**Hand-over after the visit to the data-centre fitter**

They wire server racks and need a black power cable from the rack's power strip to each server. They take 1,000,000 a year. The longest route between the backs of the two ends is 450 mm, bends included.

**What it plugs into**
- Strip: IEC 60320 C13 outlets, with a nose 23 × 15.8 mm and 18 mm long.
- Server: C14 inlets, with a recess 24.25 × 16.3 mm and 17 mm deep.
- Pins for both: 2 × 4 mm, line and neutral 14 mm apart, earth 4 mm off their line towards the two bevelled corners. Line and neutral are 12 mm long, earth 15 mm.

**What it must do**
- Carry 10 A at 250 V AC, with a protective earth, in dry indoor air up to 35 °C.
- Fit side by side with its neighbours: each end has a space of 32 × 24 mm.
- Leave the cable tray clear: nothing stiff may stand out more than 60 mm from the outlet's face or the inlet's rim.
- Stay in the server at a straight pull of 10 N and come out by hand below 50 N, on clean or slightly oily pins.
- Survive a 60 N pull on the cable, and repeated sideways bending where it leaves each end.
- Show no live metal to a finger, whether loose, half in or home.
- Connect earth first and part it last, also if the cable is torn out of an end.
- Nobody may open or rewire an end without destroying it.

**Money and shop**
The factory cost should stay under 1.20 euro. Our shop moulds and wires cord sets. The vertical presses that take a cable have no side movements, and we can spend one minute of hand work on each cable.

---

**What the brief settles**

The standard fixes both mating faces, so my freedom lies behind them. At 10 A I need a cord that is rated for it. H05VV-F with three 0.75 mm² cores is, and it is 6.5 mm across. A 1 mm² cord would run cooler but carries a third more copper, and the cost aim decides against it. At 26 ohm/km cold and about 30 warm, line and neutral shed 2 × 0.030 × 10² = 6.0 W per metre. The sheath has 0.0204 m² per metre, so at about 12 W/m²K it runs some 25 K above the air, or 60 °C on a 35 °C day. The cores run a few kelvin hotter, and their PVC allows 70 °C. I buy it cut to 0.5 m between the ends, which leaves 50 mm over the longest route.

The mechanical cases are 60 N along the cord, up to 50 N on the three pins together, and bending at each exit.

**Straight ends, closed for good**

A right-angled end would stand out less, but its cord would leave across the next outlet, inside a space of only 32 × 24 mm. The 60 mm of depth allows a straight end, so I take that.

Two welded half-shells would fit: 1.5 mm walls leave 20 mm inside the 23 mm nose, and three contacts side by side need 18.2 mm. But each end would then want two shells, a cord clamp and a separate bend relief, all placed within one minute of hand work. Instead I mould soft PVC over the wired end. One shot makes grip, cord anchorage and relief, and it can't be opened.

PVC alone isn't enough. It is several hundred times softer than glass-filled PBT, so a shroud of it would neither guide the outlet's nose nor hold the pins' pitch when warm. Each end therefore gets a hard insert of flame-retardant PBT-GF30.

**The pins and their shroud**

The pins are headed from brass wire. A 3.2 mm wire has 8.0 mm² of section and a 2 × 4 mm blade has 7.9 mm², so the blade is nearly the same metal pressed flat. Turning from 4.8 mm bar would make chips of over half of it. Nickel keeps the blades from tarnishing. A 4.8 mm collar sits inside the shroud's 3 mm floor. At the rear, a 1.5 mm bore takes the strands and is crimped to a hexagon.

The PBT is moulded round all three pins. The shroud's walls are 1.4 to 2.2 mm thick behind the chamfered mouth, and it measures 27.5 × 20 mm outside. The power pins end 5 mm inside the mouth and the earth pin 2 mm.

Behind the floor stands a hub with a lip of 21 × 12 mm. The PVC fills the groove in front of the lip and is tied through three windows to pockets in the hub's rear, so its thin rim can't stretch off over the lip. The lip's overhang is about 75 mm², so 60 N presses on the PVC with 0.8 MPa. Two upright dividers keep stray strands apart and leave 1.3 mm beside each barrel for the crimp dies.

**Grip at the server**

A standard inlet offers no catch. A latch could bite the earth pin, but it needs a release that moves through a solid body, and more pieces. I rely on friction, and the force must come from metal, because warm plastic relaxes.

Each contact is one strip of tinned phosphor bronze, 0.7 mm thick, with two leaves 7 mm long. They stand about 1.25 mm apart, so a 2 mm pin moves each by 0.38 mm. With a rigid root, a leaf 3.6 mm high would have 3EI/L³ = 103 N/mm. The folded channel behind it opens too, so I estimate 33 N/mm, or 12.5 N a leaf, still to be tested. I estimate the strain at up to 0.53%, which spring-hard bronze should bear and brass wouldn't.

Six leaves at a friction of 0.4 hold 6 × 12.5 × 0.4 = 30 N. At 0.27 they hold 20 N, and at 0.17, on oily pins, 13 N. In 0.6 mm strip a leaf would press with only 12.5 × (0.6 / 0.7)³ = 8 N, and the six would let go of oily pins at 8 N, 2 N short of the need. The extra 0.1 mm lies inside the folds, so each contact stays 4.2 mm wide and has 0.2 mm of play a side in its chamber.

**Keeping the melt out of the contacts**

PVC moulded straight over the contacts would lock the leaves, so they sit in three closed chambers in a PBT housing. Its outer walls are 1.1 mm, because the nose is only 23 mm wide and I want 1 mm of PVC outside them. The melt presses these thin walls inwards, so the chambers and lower corners are rounded and packing is limited to 15 MPa. I estimate 45 MPa of tension in the housing at that pressure, to be proved on the first mouldings.

A nylon cap closes the rear. Its three bungs are 0.04 mm a side tight, and its saddles squeeze each 2.35 mm core to 2.1 mm. They are open below, so the cap goes on after crimping. A step in each chamber holds the contact when a pin is pulled out, and two prongs on the cap hold it when a pin is pushed in.

Three steel blades form the pin entries. They bear on tapered seats in the housing and run on into the gaps between the prongs, so both ends of the insert are located. The gate lies behind the cap, and the melt drives cap and housing forward onto the blades.

**Anchoring and bending the cord**

The sheath runs 27 mm into the plug and 33.5 mm into the connector. Over the shorter length, 60 N gives 60 / (π × 6.5 × 27) = 0.11 MPa on the bond.

Between sheath and terminal the earth core takes a bow. It has about 4 mm of spare length, where line and neutral have about 0.7 mm, so it goes taut last.

Each relief tapers from 13.5 to 11.8 mm and has five rows of slots, which stop 1 mm short of the sheath. They alternate by a quarter turn and open up and down, so the press needs no side movement. The connector has a wide front flange to push on, and a ribbed waist with a rear flange to pull on.

**Order of work**

1. Mould the shroud round the pins; the cord comes cut and stripped.
2. Crimp the pins to one end and the contacts to the other.
3. Set the cap down on the cores behind the contacts, slide the housing over from the front and press the two together.
4. Put the plug end on a loose core that fills the shroud, and the other end on loose blades. Mould both bodies, draw out the core and blades, and trim the gates.
5. Test continuity, polarity and insulation.

**Check against the brief**

- 10 A, 250 V, air at 35 °C: the cord is made for 300/500 V, and IEC 60799 allows 0.75 mm² in 10 A cord sets up to 2 m long; the temperature at the joints is to be tested.
- Mating faces: met as drawn, with a nose of 23 × 15.8 × 18 mm, a recess of 24.25 × 16.3 × 17 mm at mid-depth, and 2 × 4 mm pins 14 mm apart with earth 4 mm off their line.
- 450 mm route: met, with 500 mm.
- 32 × 24 mm: met; the plug is 27.5 × 20 mm and the connector 27.5 × 16.3 mm.
- 60 mm stand-out: met, with 44 mm at the strip and 50.5 mm at the server.
- Hold 10 N, release below 50 N: 6 × 12.5 × 0.17 = 13 N on oily pins and 20 to 30 N on clean ones, by estimate. That hold, the strain of about 0.53%, and the folds and crimp in 0.7 mm strip are to be tested.
- 60 N on the cord, and repeated bending: to be tested.
- No live metal in reach: met. The contacts lie 5 mm behind the face, beyond entries that narrow to 2.5 mm, and with contacts at that depth the nose is 10 mm inside the shroud before a power pin touches.
- Earth first and last: met by a 3 mm lead; the order in a torn cord is to be tested.
- Not to be opened: met; each body is one piece of PVC moulded onto its hard insert and the cord, with no screw or seam, so it must be cut.
- 1.20 euro: not costed; material, moulding and hand work at 1,000,000 a year must be added up before release. The 0.75 mm² cord, headed pins and one-shot PVC bodies serve it.
- One minute of hand work: to be timed. The pressed cap, with no screws or glue, serves it.

Two limits remain. Nothing seals the joint against water, so this is a cable for dry rooms. And the thin housing depends on the moulder keeping to the packing limit.

design.py (build123d, millimetres) builds the pieces and their assembly, and ends with product, the parts list, where each made piece names the folder of its shop programs. Its other words: joins: how the copies of a body hold; order: each copy with the way it comes from, and how far; set: formed after fitting; yearly: how many are made in a year; spec: the ratings, loads, sizes and flows of such a product; tools: tool points with their payload.

FILE: design.py
"""C13 to C14 power cord, 10 A 250 V, 0.5 m, with both ends moulded on."""
from functools import cache
from math import copysign, cos, pi, radians, sin, sqrt, tan

from build123d import *

# Each end lies along x from its mating face, about the cord's axis, with its bevels up.

# IEC 60320 C13 / C14 faces
POLE_PITCH, EARTH_OFFSET = 14, 4
PIN_T, PIN_H, PIN_REACH, EARTH_LEAD = 2, 4, 12, 3
NOSE_W, NOSE_H, NOSE_L, NOSE_BEVEL, NOSE_R = 23, 15.8, 18, 5.8, 3
RECESS_W, RECESS_H, RECESS_L, RECESS_BEVEL, RECESS_R = 24.25, 16.3, 17, 5.5, 2.5
SLOT_W, SLOT_H, SLOT_LEAD = 2.5, 4.8, 0.4
POWER = [(side * POLE_PITCH / 2, -EARTH_OFFSET / 2) for side in (1, -1)]
EARTH = (0, EARTH_OFFSET / 2)
POLES = [*POWER, EARTH]

DRAFT, CORE_DRAFT = 1, 0.5

# Cord, H05VV-F 3G0.75
CORD_D = 6.5
CORE_D, CORE_LAY = 2.35, 1.55
WIRE_D = 0.9  # 24 strands of 0.2 as the crimps squeeze them, to 84% of their copper; 1.2 loose
SHEATH_X = 34  # where the sheath begins, well inside both solid bodies
EARTH_BOW = (3.4, 3)  # y, z of the crest of the earth core's slack, which makes it the last to go taut
STUB_L, RUN_X, CONNECTOR_RUN_ANGLE, PLUG_RUN_ANGLE = 68, 185, 4, 2.2
LOOP_X, LOOP_W, LOOP_R, RUN_R = 275, 60, 27, 200

# Bend reliefs
RELIEF_ROOT_D, RELIEF_TIP_D, RELIEF_R = 13.5, 11.8, 1.5
SLEEVE_D = 8.5  # the floor of the notches
NOTCH_W, NOTCH_ROWS, NOTCH_PAST = 2.1, 5, 1.5

# Plug body
BLOCK_W, BLOCK_REAR_W, BLOCK_H, BLOCK_END, BLOCK_CORNER_R, BLOCK_EDGE_R = 23.5, 21.5, 14.5, 41.5, 2.5, 2.2
FIELD_X, FIELD_L, FIELD_W, FIELD_DEPTH, FIELD_R = 31, 15, 16, 0.5, 0.5
PLUG_L, PLUG_NOTCH_X, PLUG_NOTCH_PITCH = 61, 45, 3.3

# Connector body
NOSE_EDGE_R, FACE_R = 0.8, 0.4
FLANGE_W, FLANGE_H, FLANGE_R, FLANGE_END = 27.5, 16.3, 2.8, 25
WAIST = [(FLANGE_END, FLANGE_W, FLANGE_H), (26.5, 24.5, 15), (29, 21.2, 13.5), (32.5, 19, 12.7), (36, 19, 13.3), (39, 20.2, 14.9), (40.5, 21, 15.8)]  # x, width, height
GRIP_END, GRIP_EDGE_R = 42.5, 1.2
FLANGE_FIELD_W, FLANGE_FIELD_END = 18, 24
RIB_X, RIB_PITCH, RIB_R, RIB_H, RIB_LENGTHS = 28, 1.4, 0.45, 0.3, (12.5, 12, 11.5, 11, 10.5, 9.5)
CONNECTOR_L, CONNECTOR_NOTCH_X, CONNECTOR_NOTCH_PITCH = 67.5, 48.8, 3.75

# Pin carrier with its shroud
SHROUD_W, SHROUD_H, SHROUD_L, SHROUD_BEVEL, SHROUD_R = 27.5, 20, 20, 6, 4
SHROUD_EDGE_R, SHROUD_BACK_R, MOUTH_LEAD = 1.5, 0.8, 0.9
HUB_W, HUB_H, HUB_L, HUB_R = 19.2, 9.2, 1.2, 1.5
LIP_W, LIP_H, LIP_T = 21, 12, 1
POCKET_W, POCKET_H, POCKET_R, WINDOW_W = 3.4, 2.8, 0.6, 2.2
DIVIDER_T, DIVIDER_H = 1.2, 9
LIP_END = SHROUD_L + HUB_L + LIP_T

# Pins
PIN_R, TIP_D, TIP_L, POINT_D = 0.3, 1, 1.2, 4.5  # the point is a cone that runs out past the blade's corners
COLLAR_X, COLLAR_D, COLLAR_L = 18.2, 4.8, 1
BARREL_D, PIN_END, BORE_D, BORE_L, FUNNEL_L, CRIMP_AF = 3.2, 26, 1.5, 3.5, 0.7, 2.8

# Socket contact, about its pin's axis
STRIP_T, BEND_R, FLOOR_W, FLOOR_Z = 0.7, 1.1, 0.6, -3.5
LEAF_Z0, LEAF_Z1, LEAF_L, LEAF_ANGLE = -1.6, 2, 7, 6.7  # a gap of 1.25, which the 2 mm pin spreads against 12.5 N a leaf
FLARE_L, FLARE_ANGLE, ROOT_L, ROOT_R = 0.9, 25, 0.9, 0.7
CHANNEL_X, CHANNEL_L, NECK_L, NECK_W, WING_L, WING_W = 14, 2.5, 1.2, 5.9, 2.6, 7.82  # neck and wings as flat widths
CRIMP_R, CRIMP_RISE, SEAM = 1, 0.1, 0.02  # a B crimp, 3.3 wide and 2.27 high; radii are to the middle of the strip
FOLD_R, CURL_R = BEND_R + STRIP_T / 2, (FLOOR_W / 2 + CRIMP_R - (STRIP_T + SEAM) / 2) / 2
FOLDED, DRAWN_IN = [(FLOOR_W / 2, FOLD_R, 90)], [(FLOOR_W / 2, CRIMP_R, 90 * FOLD_R / CRIMP_R)]
CURLED = [(FLOOR_W / 2, CRIMP_R, 90), (CRIMP_RISE, CURL_R, 180)]
WALL_Y, WALL_Z = FLOOR_W / 2 + FOLD_R, FLOOR_Z + STRIP_T + BEND_R
CHANNEL_W = FLOOR_W + pi * FOLD_R + 2 * (LEAF_Z1 - WALL_Z)
NECK_X = CHANNEL_X + CHANNEL_L
WING_X = NECK_X + NECK_L
CONTACT_END = WING_X + WING_L

# Contact housing and rear cap
HOUSING_X, HOUSING_END, FRONT_WALL, SEAT_L = 1.4, 22.4, 1.2, 0.3
HOUSING_W, HOUSING_Z0, HOUSING_Z1, HOUSING_R, KEEL_R = 21, -6.9, 2.1, 1, 2.4  # at the rear
TOWER_W, TOWER_Z, ARCH_W, ARCH_Z = 8, 6.1, 6, -3
CHAMBER_W, ROOF_R, BILGE_R, PLAY = 4.4, 0.5, 1.2, 0.15  # at the front
CAP_T, BUNG_L, BUNG_TIGHT, BUNG_LEAD, PRONG_Z = 1.1, 1.6, 0.04, 0.3, -0.8
KEY_W, KEY_T, KEY_L, KEY_Z = 4, 1.2, 4, 0.3
SEAL_W, SEAL_Z, BARE_L = 2.1, -2.5, 0.3  # a saddle squeezes each core by a tenth, against the melt
CHAMBER_X, STEP_X = HOUSING_X + FRONT_WALL, CHANNEL_X - PLAY
BUNG_X, CAP_END = HOUSING_END - BUNG_L, HOUSING_END + CAP_T

PLUG_AT = Location((-47, 41.5, SHROUD_H / 2))
CONNECTOR_AT = Location((0, 0, FLANGE_H / 2))


def across(x):
    return Plane.YZ.offset(x)


def keyed(width, height, bevel, corner_r, edge_r, draft=0):
    """The IEC outline: two bevels above, two round corners below; its sides lean in from the middle by draft."""
    w, h, lean = width / 2, height / 2, tan(radians(draft))
    side = [(w - h * lean, -h), *([(w, 0)] if draft else []), (w - (h - bevel) * lean, h - bevel), (w - bevel, h)]
    with BuildSketch() as outline:
        Polygon(*side, *[(-y, z) for y, z in reversed(side)], align=None)
        fillet(outline.vertices().group_by(Axis.Y)[0], corner_r)
        fillet(outline.vertices().filter_by(lambda v: v.Y > 0.1), edge_r)
    return outline.sketch


def grip_section(width, height):
    """A rounded rectangle whose sides lean in from the parting line."""
    w, h = width / 2, height / 2
    top = w - h * tan(radians(2 * DRAFT))
    with BuildSketch() as outline:
        Polygon((top, -h), (w, 0), (top, h), (-top, h), (-w, 0), (-top, -h), align=None)
        fillet(outline.vertices().filter_by(lambda v: abs(v.Y) > 0.1), FLANGE_R)
    return outline.sketch


def slab(section, start, end, rim_x, radius):
    """A length of that section, rounded at the end rim_x; its end faces lean in from the parting line."""
    with BuildPart() as whole:
        for up in (1, -1):
            with BuildPart() as half:
                with BuildSketch(across(start)):
                    add(section)
                extrude(amount=end - start)
                with BuildSketch(), Locations(((start + end) / 2, 0)):
                    Rectangle(end - start, 2 * SHROUD_W)
                extrude(amount=up * SHROUD_H, taper=DRAFT, mode=Mode.INTERSECT)
                rim = half.faces().sort_by_distance((rim_x, 0, up))[0].edges()
                fillet(rim.filter_by(lambda edge: abs(edge.center().Z) > 0.1), radius)
    return whole.part


def relief(start, end, notch_x, pitch):
    """A tapered sleeve; each row has two opposite notches, a quarter turn from those of the next."""
    with BuildPart() as notches:
        for row in range(NOTCH_ROWS):
            for up in (1, -1):
                side, past = (up, 0) if row % 2 else (-up, NOTCH_PAST)
                with BuildSketch(), Locations((notch_x + row * pitch, side * (RELIEF_ROOT_D / 2 - past))):
                    Rectangle(NOTCH_W, RELIEF_ROOT_D)
                extrude(amount=up * RELIEF_ROOT_D / 2, taper=-DRAFT)
        with BuildSketch(across(start)):
            Circle(SLEEVE_D / 2)
        extrude(amount=end - start, mode=Mode.SUBTRACT)
    with BuildPart() as sleeve:
        with BuildSketch() as half:
            tip_x = end - RELIEF_TIP_D / 2 * tan(radians(4 * DRAFT))
            Polygon((start - 1, 0), (end, 0), (tip_x, RELIEF_TIP_D / 2), (start - 1, RELIEF_ROOT_D / 2), align=None)
            fillet(half.vertices().sort_by(Axis.X)[-2], RELIEF_R)
        revolve(axis=Axis.X)
        add(notches.part, mode=Mode.SUBTRACT)
    return sleeve.part


def cord_end(terminals, start_x, end_x):
    """One end of the sheath, and the cores that fan out from it to the terminals (y, z); earth takes a bow on its way."""
    with BuildPart() as end:
        with BuildSketch(across(SHEATH_X)):
            Circle(CORD_D / 2)
        extrude(amount=end_x - SHEATH_X)
        for at, angle, bow in zip(terminals, (-30, 210, 90), ([], [], [Vector((start_x + SHEATH_X) / 2, *EARTH_BOW)])):
            stops = [Vector(start_x, *at), *bow, Vector(SHEATH_X, CORE_LAY * cos(radians(angle)), CORE_LAY * sin(radians(angle)))]
            with BuildLine():
                for here, there in zip(stops, stops[1:]):
                    turn = TangentArc(here, (here + there) / 2, tangent=(1, 0, 0))
                    TangentArc(turn @ 1, there, tangent=turn % 1)
            with BuildSketch(across(start_x)), Locations(at):
                Circle(CORE_D / 2)
            sweep()
    return end.part


@cache
def plug_cord(end_x=STUB_L):
    with BuildPart() as end:
        add(cord_end(POLES, PIN_END, end_x))
        # Each conductor lies in its pin's bore, with its insulation pressed into the funnel
        with Locations(*[across(PIN_END) * Pos(at) for at in POLES]):
            Cylinder(WIRE_D / 2, BORE_L, align=(Align.CENTER, Align.CENTER, Align.MAX))
            Cone(BORE_D / 2, CORE_D / 2, FUNNEL_L, align=(Align.CENTER, Align.CENTER, Align.MAX))
    return end.part


@cache
def connector_cord(end_x=STUB_L):
    with BuildSketch() as strands:
        with Locations((0, FLOOR_Z + STRIP_T / 2)):
            RectangleRounded(FLOOR_W + 2 * CRIMP_R, CRIMP_R + CRIMP_RISE + CURL_R - STRIP_T / 3, CURL_R, align=(Align.CENTER, Align.MIN))
        add(trough(WING_W, CURLED), mode=Mode.SUBTRACT)
    with BuildPart() as end:
        # Each core as it is squeezed between the cap's saddle and the chamber's floor
        with BuildSketch(across(CAP_END)), Locations(*POLES):
            add(saddle() & chamber(HOUSING_END, True))
        extrude(amount=CONTACT_END + BARE_L - CAP_END)
        with BuildSketch(across(WING_X)), Locations(*POLES):
            add(strands.sketch)
        extrude(amount=WING_L + BARE_L)
        add(cord_end([(y, z + SEAL_Z) for y, z in POLES], CAP_END, end_x))
    return end.part


def make_cord():
    """Brown joins the line poles of both ends, blue the neutral, green-yellow the earth."""
    runs = []
    for at, angle in ((CONNECTOR_AT, CONNECTOR_RUN_ANGLE), (PLUG_AT, PLUG_RUN_ANGLE)):
        start = at.position + (STUB_L, 0, 0)
        knee = start + (CORD_D / 4, 0, 0)
        runs.append([start, knee, knee + Vector(1, tan(radians(angle))) * (RUN_X - knee.X)])
    middle = (runs[0][-1].Y + runs[1][-1].Y) / 2
    loop = [(LOOP_X, middle + side * LOOP_W / 2, CORD_D / 2) for side in (-1, 1)]
    with BuildPart() as cord:
        with BuildLine():
            FilletPolyline(*runs[0], *loop, *reversed(runs[1]), radius=(LOOP_R, RUN_R, LOOP_R, LOOP_R, RUN_R, LOOP_R))
        with BuildSketch(Plane(runs[0][0], x_dir=(0, 1, 0), z_dir=(1, 0, 0))):
            Circle(CORD_D / 2)
        sweep()
        add([CONNECTOR_AT * connector_cord(), PLUG_AT * plug_cord()])
    return cord.part


def pin_profile(reach):
    """(radius, x) of a pin as headed, from its tip round to the floor of its crimp bore."""
    tip, blade_r, barrel_x = RECESS_L - reach, POINT_D / 2, COLLAR_X + COLLAR_L
    return [(0, tip), (TIP_D / 2, tip), (blade_r, tip + TIP_L), (blade_r, COLLAR_X), (COLLAR_D / 2, COLLAR_X), (COLLAR_D / 2, barrel_x),
            (BARREL_D / 2, barrel_x), (BARREL_D / 2, PIN_END), (CORE_D / 2, PIN_END), (BORE_D / 2, PIN_END - FUNNEL_L),
            (BORE_D / 2, PIN_END - BORE_L), (0, PIN_END - BORE_L)]


def pin(reach, crimped=True):
    """An IEC 60320 blade of 2 x 4 with a collar, and a crimp barrel whose funnel gathers the strands."""
    with BuildPart() as part:
        with BuildSketch():
            Polygon(*[(x, r) for r, x in pin_profile(reach)], align=None)
        revolve(axis=Axis.X)
        with BuildSketch(across(COLLAR_X)):
            Circle(COLLAR_D)
            RectangleRounded(PIN_T, PIN_H, PIN_R, mode=Mode.SUBTRACT)
        extrude(amount=-COLLAR_X, mode=Mode.SUBTRACT)
        if crimped:
            with BuildSketch(across(PIN_END - BORE_L)):
                Circle(BARREL_D)
            extrude(amount=BORE_L - FUNNEL_L, mode=Mode.SUBTRACT)
            with BuildSketch(across(PIN_END - BORE_L)):
                RegularPolygon(CRIMP_AF / 2, 6, major_radius=False)
                Circle(WIRE_D / 2, mode=Mode.SUBTRACT)
            extrude(amount=BORE_L - FUNNEL_L)
    return part.part


@cache
def make_power_pin(crimped=True):
    return pin(PIN_REACH, crimped)


@cache
def make_earth_pin(crimped=True):
    return pin(PIN_REACH + EARTH_LEAD, crimped)


def plug_pins(crimped=True):
    return [Pos(0, *EARTH) * make_earth_pin(crimped), *[Pos(0, *at) * make_power_pin(crimped) for at in POWER]]


@cache
def plug_recess():
    """IEC 60320 C14 recess, to size halfway down, with a lead-in round its mouth."""
    taper = RECESS_L * tan(radians(CORE_DRAFT)) / 2
    with BuildPart() as recess:
        for x, wider in ((0, MOUTH_LEAD + taper), (MOUTH_LEAD, taper), (RECESS_L, -taper)):
            with BuildSketch(across(x)):
                add(keyed(RECESS_W + 2 * wider, RECESS_H + 2 * wider, RECESS_BEVEL + wider * (2 - sqrt(2)), RECESS_R + wider, NOSE_EDGE_R + wider))
        loft(ruled=True)
    return recess.part


def hub_pockets():
    with BuildPart() as pockets:
        with BuildSketch(across(LIP_END)), Locations(*[(y, -z) for y, z in POLES]):
            RectangleRounded(POCKET_W, POCKET_H, POCKET_R)
        extrude(amount=SHROUD_L - LIP_END, taper=DRAFT)
    return pockets.part


@cache
def carrier_outside():
    with BuildPart() as carrier:
        with BuildSketch(across(SHROUD_L)):
            add(keyed(SHROUD_W, SHROUD_H, SHROUD_BEVEL, SHROUD_R, SHROUD_EDGE_R))
        extrude(amount=-SHROUD_L, taper=CORE_DRAFT)
        fillet(carrier.faces().sort_by(Axis.X)[-1].edges(), SHROUD_BACK_R)
        add(plug_recess(), mode=Mode.SUBTRACT)
        # The plug body locks behind the lip of this hub, and is tied round it through pockets and windows
        for x, width, height, length in ((SHROUD_L, HUB_W, HUB_H, HUB_L), (LIP_END - LIP_T, LIP_W, LIP_H, LIP_T)):
            with BuildSketch(across(x)):
                RectangleRounded(width, height, HUB_R)
            extrude(amount=length)
        add(hub_pockets(), mode=Mode.SUBTRACT)
        with BuildSketch(across(SHROUD_L)), Locations(*[(y, copysign(HUB_H / 2, -z)) for y, z in POLES]):
            Rectangle(WINDOW_W, HUB_H / 2)
        extrude(amount=HUB_L, mode=Mode.SUBTRACT)
        # Dividers keep stray strands apart; they stand upright, so that the crimp dies pass between them
        with BuildSketch(across(LIP_END)), GridLocations(POLE_PITCH / 2, 0, 2, 1):
            RectangleRounded(DIVIDER_T, DIVIDER_H, DIVIDER_T / 3)
        extrude(amount=PIN_END - LIP_END, taper=DRAFT)
    return carrier.part


@cache
def make_pin_carrier():
    """The hard shroud and its floor, moulded round the three pins and over their collars."""
    with BuildPart() as carrier:
        add(carrier_outside())
        add(plug_pins(), mode=Mode.SUBTRACT)
    return carrier.part


@cache
def plug_outside():
    with BuildPart() as plug:
        with BuildSketch() as plan:
            side = [(RECESS_L, -BLOCK_W / 2), (BLOCK_END, -BLOCK_REAR_W / 2)]
            Polygon(*side, *[(x, -y) for x, y in reversed(side)], align=None)
            fillet(plan.vertices().group_by(Axis.X)[-1], BLOCK_CORNER_R)
        extrude(amount=BLOCK_H / 2, taper=DRAFT)
        fillet(plug.edges().group_by(Axis.Z)[-1].sort_by(Axis.X)[1:], BLOCK_EDGE_R)
        # Label field on top, and the same underneath
        with BuildSketch(Plane.XY.offset(BLOCK_H / 2)), Locations((FIELD_X, 0)):
            RectangleRounded(FIELD_L, FIELD_W, FIELD_R)
        extrude(amount=-FIELD_DEPTH, mode=Mode.SUBTRACT)
        mirror(about=Plane.XY)
        split(bisect_by=across(SHROUD_L))
        add(relief(BLOCK_END, PLUG_L, PLUG_NOTCH_X, PLUG_NOTCH_PITCH))
    return plug.part


def make_plug_body():
    with BuildPart() as body:
        add(plug_outside())
        for room in (carrier_outside(), *plug_pins(), plug_cord()):
            add(room, mode=Mode.SUBTRACT)
    return body.part


def trough(width, bends):
    """Section of a strip of that flat width. From the middle of its floor to each edge run the bends: a straight, a radius and an angle."""
    leg = width / 2 - sum(straight + radius * radians(angle) for straight, radius, angle in bends)
    with BuildSketch() as section:
        with BuildLine():
            at, way = (0, FLOOR_Z + STRIP_T / 2), (1, 0)
            for straight, radius, angle in bends:
                arc = JernArc(PolarLine(at, straight, direction=way) @ 1, way, radius, angle)
                at, way = arc @ 1, arc % 1
            PolarLine(at, leg, direction=way)
        trace(line_width=STRIP_T)
        mirror(about=Plane.YZ)
    return section.sketch


@cache
def make_socket_contact(crimped=True, leaf_angle=LEAF_ANGLE):
    with BuildPart() as contact:
        with BuildSketch(across(NECK_X)):
            add(trough(CHANNEL_W, FOLDED))
        extrude(amount=-CHANNEL_L - ROOT_R)
        with BuildSketch(Plane.XZ), Locations((CHANNEL_X, LEAF_Z0)):
            RectangleRounded(LEAF_L, LEAF_L, ROOT_R, align=Align.MAX)
        extrude(amount=CHAMBER_W, both=True, mode=Mode.SUBTRACT)
        # Two leaves with a flared mouth grip the pin
        with BuildSketch(Plane.XY.offset(LEAF_Z0)):
            root = Vector(CHANNEL_X - ROOT_L, WALL_Y)
            throat = root + Vector(-LEAF_L, 0).rotate(Axis.Z, leaf_angle)
            with BuildLine():
                FilletPolyline((CHANNEL_X - ROOT_R, WALL_Y), root, throat, throat + Vector(-FLARE_L, 0).rotate(Axis.Z, -FLARE_ANGLE), radius=FOLD_R)
            trace(line_width=STRIP_T)
            mirror(about=Plane.XZ)
        extrude(amount=LEAF_Z1 - LEAF_Z0)
        # The wings curl into the conductor, and draw the neck in with them
        for x, bends in ((NECK_X, FOLDED), (WING_X, DRAWN_IN if crimped else FOLDED)):
            with BuildSketch(across(x)):
                add(trough(NECK_W, bends))
        loft()
        with BuildSketch(across(WING_X)):
            add(trough(WING_W, CURLED if crimped else FOLDED))
        extrude(amount=WING_L)
    return contact.part


def housing_outline():
    """Three tubes that share their inner walls: earth's above, and an arch between the two live ones."""
    side = [(ARCH_W / 2, ARCH_Z), (ARCH_W / 2, HOUSING_Z0), (HOUSING_W / 2, HOUSING_Z0), (HOUSING_W / 2, HOUSING_Z1), (TOWER_W / 2, HOUSING_Z1), (TOWER_W / 2, TOWER_Z)]
    with BuildSketch() as outline:
        Polygon(*side, *[(-y, z) for y, z in reversed(side)], align=None)
        upper = outline.vertices().filter_by(lambda v: v.Y > HOUSING_Z0 + 0.1)
        fillet(upper, HOUSING_R)
        fillet(outline.vertices().group_by(Axis.Y)[0], KEEL_R)
    return outline.sketch


@cache
def housing_outside():
    with BuildPart() as outside:
        with BuildSketch(across(HOUSING_END)):
            add(housing_outline())
        extrude(amount=HOUSING_X - HOUSING_END, taper=CORE_DRAFT)
    return outside.part


def chamber(x, deep=False, wider=0):
    """Section of a contact's chamber at x; behind the step it is deep, and cradles the contact's channel."""
    front, rear = (wider + (x - start) * tan(radians(CORE_DRAFT)) for start in (CHAMBER_X, STEP_X))
    floor, radius = (FLOOR_Z - rear, FOLD_R + STRIP_T / 2 + rear) if deep else (-SLOT_H / 2 - front, BILGE_R + front)
    with BuildSketch() as section:
        with Locations((0, floor)):
            Rectangle(CHAMBER_W + 2 * front, SLOT_H / 2 + front - floor, align=(Align.CENTER, Align.MIN))
        fillet(section.vertices().group_by(Axis.Y)[-1], ROOF_R + front)
        fillet(section.vertices().group_by(Axis.Y)[0], radius)
    return section.sketch


def in_mouths(*rows):
    """In the rear of each chamber, a loft through rows of x and how much wider than the chamber it is there."""
    with BuildPart() as lofts:
        for at in POLES:
            for x, wider in rows:
                with BuildSketch(across(x)), Locations(at):
                    add(chamber(x, True, wider))
            loft(ruled=True)
    return lofts.part


@cache
def chambers():
    """Each contact floats 0.2 a side; the step holds it against the pull of the pin, and the walls keep its leaves from overbending."""
    with BuildPart() as rooms:
        for start, end, deep in ((CHAMBER_X, STEP_X, False), (STEP_X, HOUSING_END, True)):
            with BuildSketch(across(start)), Locations(*POLES):
                add(chamber(start, deep))
            extrude(amount=end - start, taper=-CORE_DRAFT)
        # A lead-in for leaves, bung and core
        add(in_mouths((HOUSING_END - BUNG_LEAD, 0), (HOUSING_END, BUNG_LEAD)))
    return rooms.part

@cache
def connector_slots():
    """IEC 60320 C13 entries. Each narrows in the housing's face to a seat, which bears on the mould's blade and later leads the pin in."""
    with BuildPart() as slots:
        for at in POLES:
            for x, wider in ((0, SLOT_LEAD), (HOUSING_X, SEAT_L), (HOUSING_X + SEAT_L, 0), (CHAMBER_X, 0)):
                with BuildSketch(across(x)), Locations(at):
                    Rectangle(SLOT_W + 2 * wider, SLOT_H + 2 * wider)
            loft(ruled=True)
    return slots.part

@cache
def make_contact_housing():
    with BuildPart() as housing:
        add(housing_outside())
        add([chambers(), connector_slots()], mode=Mode.SUBTRACT)
    return housing.part


def saddle():
    """A slot that is open below, so that the cap is set down on a core after crimping."""
    with BuildSketch() as slot, Locations((0, SEAL_Z - SLOT_H / 2)):
        SlotCenterToCenter(SLOT_H, SEAL_W, rotation=90)
    return slot.sketch


@cache
def make_rear_cap():
    with BuildSketch() as prongs:
        add(chamber(BUNG_X, True))
        split(bisect_by=Plane.ZX.offset(PRONG_Z))
        Rectangle(PIN_T, 2 * SLOT_H, mode=Mode.SUBTRACT)
    with BuildPart() as cap:
        with BuildSketch(across(HOUSING_END)):
            add(housing_outline())
        extrude(amount=CAP_T)
        # Two short ribs key it into the grip
        with BuildSketch(across(CAP_END)), Locations((0, KEY_Z)), GridLocations(POLE_PITCH, 0, 2, 1):
            RectangleRounded(KEY_W, KEY_T, KEY_T / 3)
        extrude(amount=KEY_L, taper=DRAFT)
        # A tapered bung wedges into each chamber; the melt behind the cap drives it tighter
        add(in_mouths((BUNG_X, 0), (HOUSING_END - BUNG_LEAD, BUNG_TIGHT), (HOUSING_END, BUNG_LEAD)))
        # Two prongs back each contact against the push of the pin, and take the tip of the mould's blade between them
        with BuildSketch(across(BUNG_X)), Locations(*POLES):
            add(prongs.sketch)
        extrude(amount=NECK_X + PLAY - BUNG_X, taper=CORE_DRAFT)
        with BuildSketch(across(BUNG_X)), Locations(*POLES):
            add(saddle())
        extrude(amount=CAP_END - BUNG_X, mode=Mode.SUBTRACT)
    return cap.part


@cache
def connector_outside():
    with BuildPart() as nose:
        with BuildSketch(Plane.YZ):
            add(keyed(NOSE_W, NOSE_H, NOSE_BEVEL, NOSE_R, NOSE_EDGE_R, CORE_DRAFT))
        extrude(amount=NOSE_L + 1)
        fillet(nose.faces().sort_by(Axis.X)[0].edges(), FACE_R)
    with BuildPart() as waist:
        for x, width, height in WAIST:
            with BuildSketch(across(x)):
                add(grip_section(width, height))
        loft()
    with BuildPart() as connector:
        # Finger flange and rear flange
        add(slab(grip_section(FLANGE_W, FLANGE_H), NOSE_L, FLANGE_END + 1, NOSE_L, FACE_R))
        add(slab(grip_section(*WAIST[-1][1:]), WAIST[-1][0] - 1, GRIP_END, GRIP_END, GRIP_EDGE_R))
        with Locations(((FLANGE_END + WAIST[-1][0]) / 2, 0, 0)):
            Box(WAIST[-1][0] - FLANGE_END, 2 * FLANGE_W, 2 * FLANGE_H, mode=Mode.SUBTRACT)
        add(waist.part)
        # Grip ribs on top, and the same underneath
        for k, length in enumerate(RIB_LENGTHS):
            x = RIB_X + k * RIB_PITCH
            top = max(point.Z for point, _ in waist.part.find_intersection_points(Axis((x, 0, 0), (0, 0, 1))))
            with Locations(*[(x, 0, up * (top + RIB_H - RIB_R)) for up in (1, -1)]):
                Cylinder(RIB_R, length, rotation=(90, 0, 0))
        # Label field, level with the nose
        with BuildSketch(Plane.XY.offset(NOSE_H / 2)), Locations((FLANGE_FIELD_END, 0)):
            Rectangle(FLANGE_FIELD_END, FLANGE_FIELD_W, align=(Align.MAX, Align.CENTER))
        extrude(amount=1, mode=Mode.SUBTRACT)
        add(nose.part)
        add(relief(GRIP_END, CONNECTOR_L, CONNECTOR_NOTCH_X, CONNECTOR_NOTCH_PITCH))
    return connector.part


def make_connector_body():
    with BuildPart() as body:
        add(connector_outside())
        for room in (connector_slots(), housing_outside(), make_rear_cap(), connector_cord()):
            add(room, mode=Mode.SUBTRACT)
    return body.part


if __name__ == "__main__":
    assembly = Compound(children=[
        make_cord(),  # Cord-1
        *[PLUG_AT * Pos(0, *at) * make_power_pin() for at in POWER],  # Power pin
        PLUG_AT * Pos(0, *EARTH) * make_earth_pin(),  # Earth pin-1
        PLUG_AT * make_pin_carrier(),  # Pin carrier-1
        PLUG_AT * make_plug_body(),  # Plug body-1
        *[CONNECTOR_AT * Pos(0, *at) * make_socket_contact() for at in POLES],  # Socket contact
        CONNECTOR_AT * make_contact_housing(),  # Contact housing-1
        CONNECTOR_AT * make_rear_cap(),  # Rear cap-1
        CONNECTOR_AT * make_connector_body(),  # Connector body-1
    ])

BLACK = "#2b2b2d plastic"
PINS = ["Power pin-1", "Power pin-2", "Earth pin-1"]
CONTACTS = ["Socket contact-1", "Socket contact-2", "Socket contact-3"]
product = {
    "name": "C13 to C14 power cord",
    "yearly": 1000000,
    "pieces": {
        "Cord": {"bought": "mains cord H05VV-F 3G0.75, 300/500 V 10 A, 0.5 m between the ends, stripped", "material": "PVC", "finish": BLACK, "grams": 33},
        "Power pin": {"folder": "power_pin", "material": "brass C260", "finish": "nickel", "set": True},
        "Earth pin": {"folder": "earth_pin", "material": "brass C260", "finish": "nickel", "set": True},
        "Pin carrier": {"folder": "pin_carrier", "material": "PBT-GF30 V0", "finish": BLACK},
        "Plug body": {"folder": "plug_body", "material": "PVC", "finish": BLACK},  # a plasticised V0 compound
        "Socket contact": {"folder": "socket_contact", "material": "phosphor bronze", "finish": "tin", "set": True},
        "Contact housing": {"folder": "contact_housing", "material": "PBT-GF30 V0", "finish": "black plastic"},
        "Rear cap": {"folder": "rear_cap", "material": "PA6 V0", "finish": "black plastic"},
        "Connector body": {"folder": "connector_body", "material": "PVC", "finish": BLACK},  # a plasticised V0 compound
    },
    "joins": [
        *[[terminal, "Cord-1", "crimp"] for terminal in PINS + CONTACTS],
        *[["Pin carrier-1", pin_name, "overmould"] for pin_name in PINS],
        ["Rear cap-1", "Contact housing-1", "press"],
        *[["Plug body-1", insert, "overmould"] for insert in ("Pin carrier-1", "Cord-1", *PINS)],
        *[["Connector body-1", insert, "overmould"] for insert in ("Contact housing-1", "Rear cap-1", "Cord-1")],
    ],
    "order": [
        {"put": ["Cord-1"]},
        {"group": "pin insert", "steps": [{"put": PINS}, {"put": ["Pin carrier-1"], "from": [-1, 0, 0], "travel": 30}]},
        {"put": ["@pin insert"], "from": [-1, 0, 0], "travel": 10},
        {"put": CONTACTS, "from": [0, 0, -1], "travel": 8},
        {"put": ["Rear cap-1"], "from": [0, 0, 1], "travel": 15},
        {"put": ["Contact housing-1"], "from": [-1, 0, 0], "travel": 25},
        {"put": ["Plug body-1"], "from": [0, 0, 1], "travel": 25},
        {"put": ["Connector body-1"], "from": [0, 0, 1], "travel": 25},
    ],
    "spec": {
        "volts": 250,
        "mates": [["Connector body-1", "C13"], ["Pin carrier-1", "C14"]],
        # No latch: the friction of the six leaves holds it, with about 30 N on clean pins and 13 N on oily ones
        "swap": {"pull": [1, 0, 0], "grip": "Connector body-1", "tools": False},
        "amps": {name: 10 for name in PINS[:2] + CONTACTS[:2]},
        # The pins are live too, but only while the supply's socket covers them
        "live": {name: 250 for name in CONTACTS[:2]},
        "loads": [{"on": "Cord-1", "newtons": 60, "way": [1, 0, 0], "at": CONNECTOR_AT.position + (STUB_L, 0, 0)}],
        "grams": 75,
    },
}
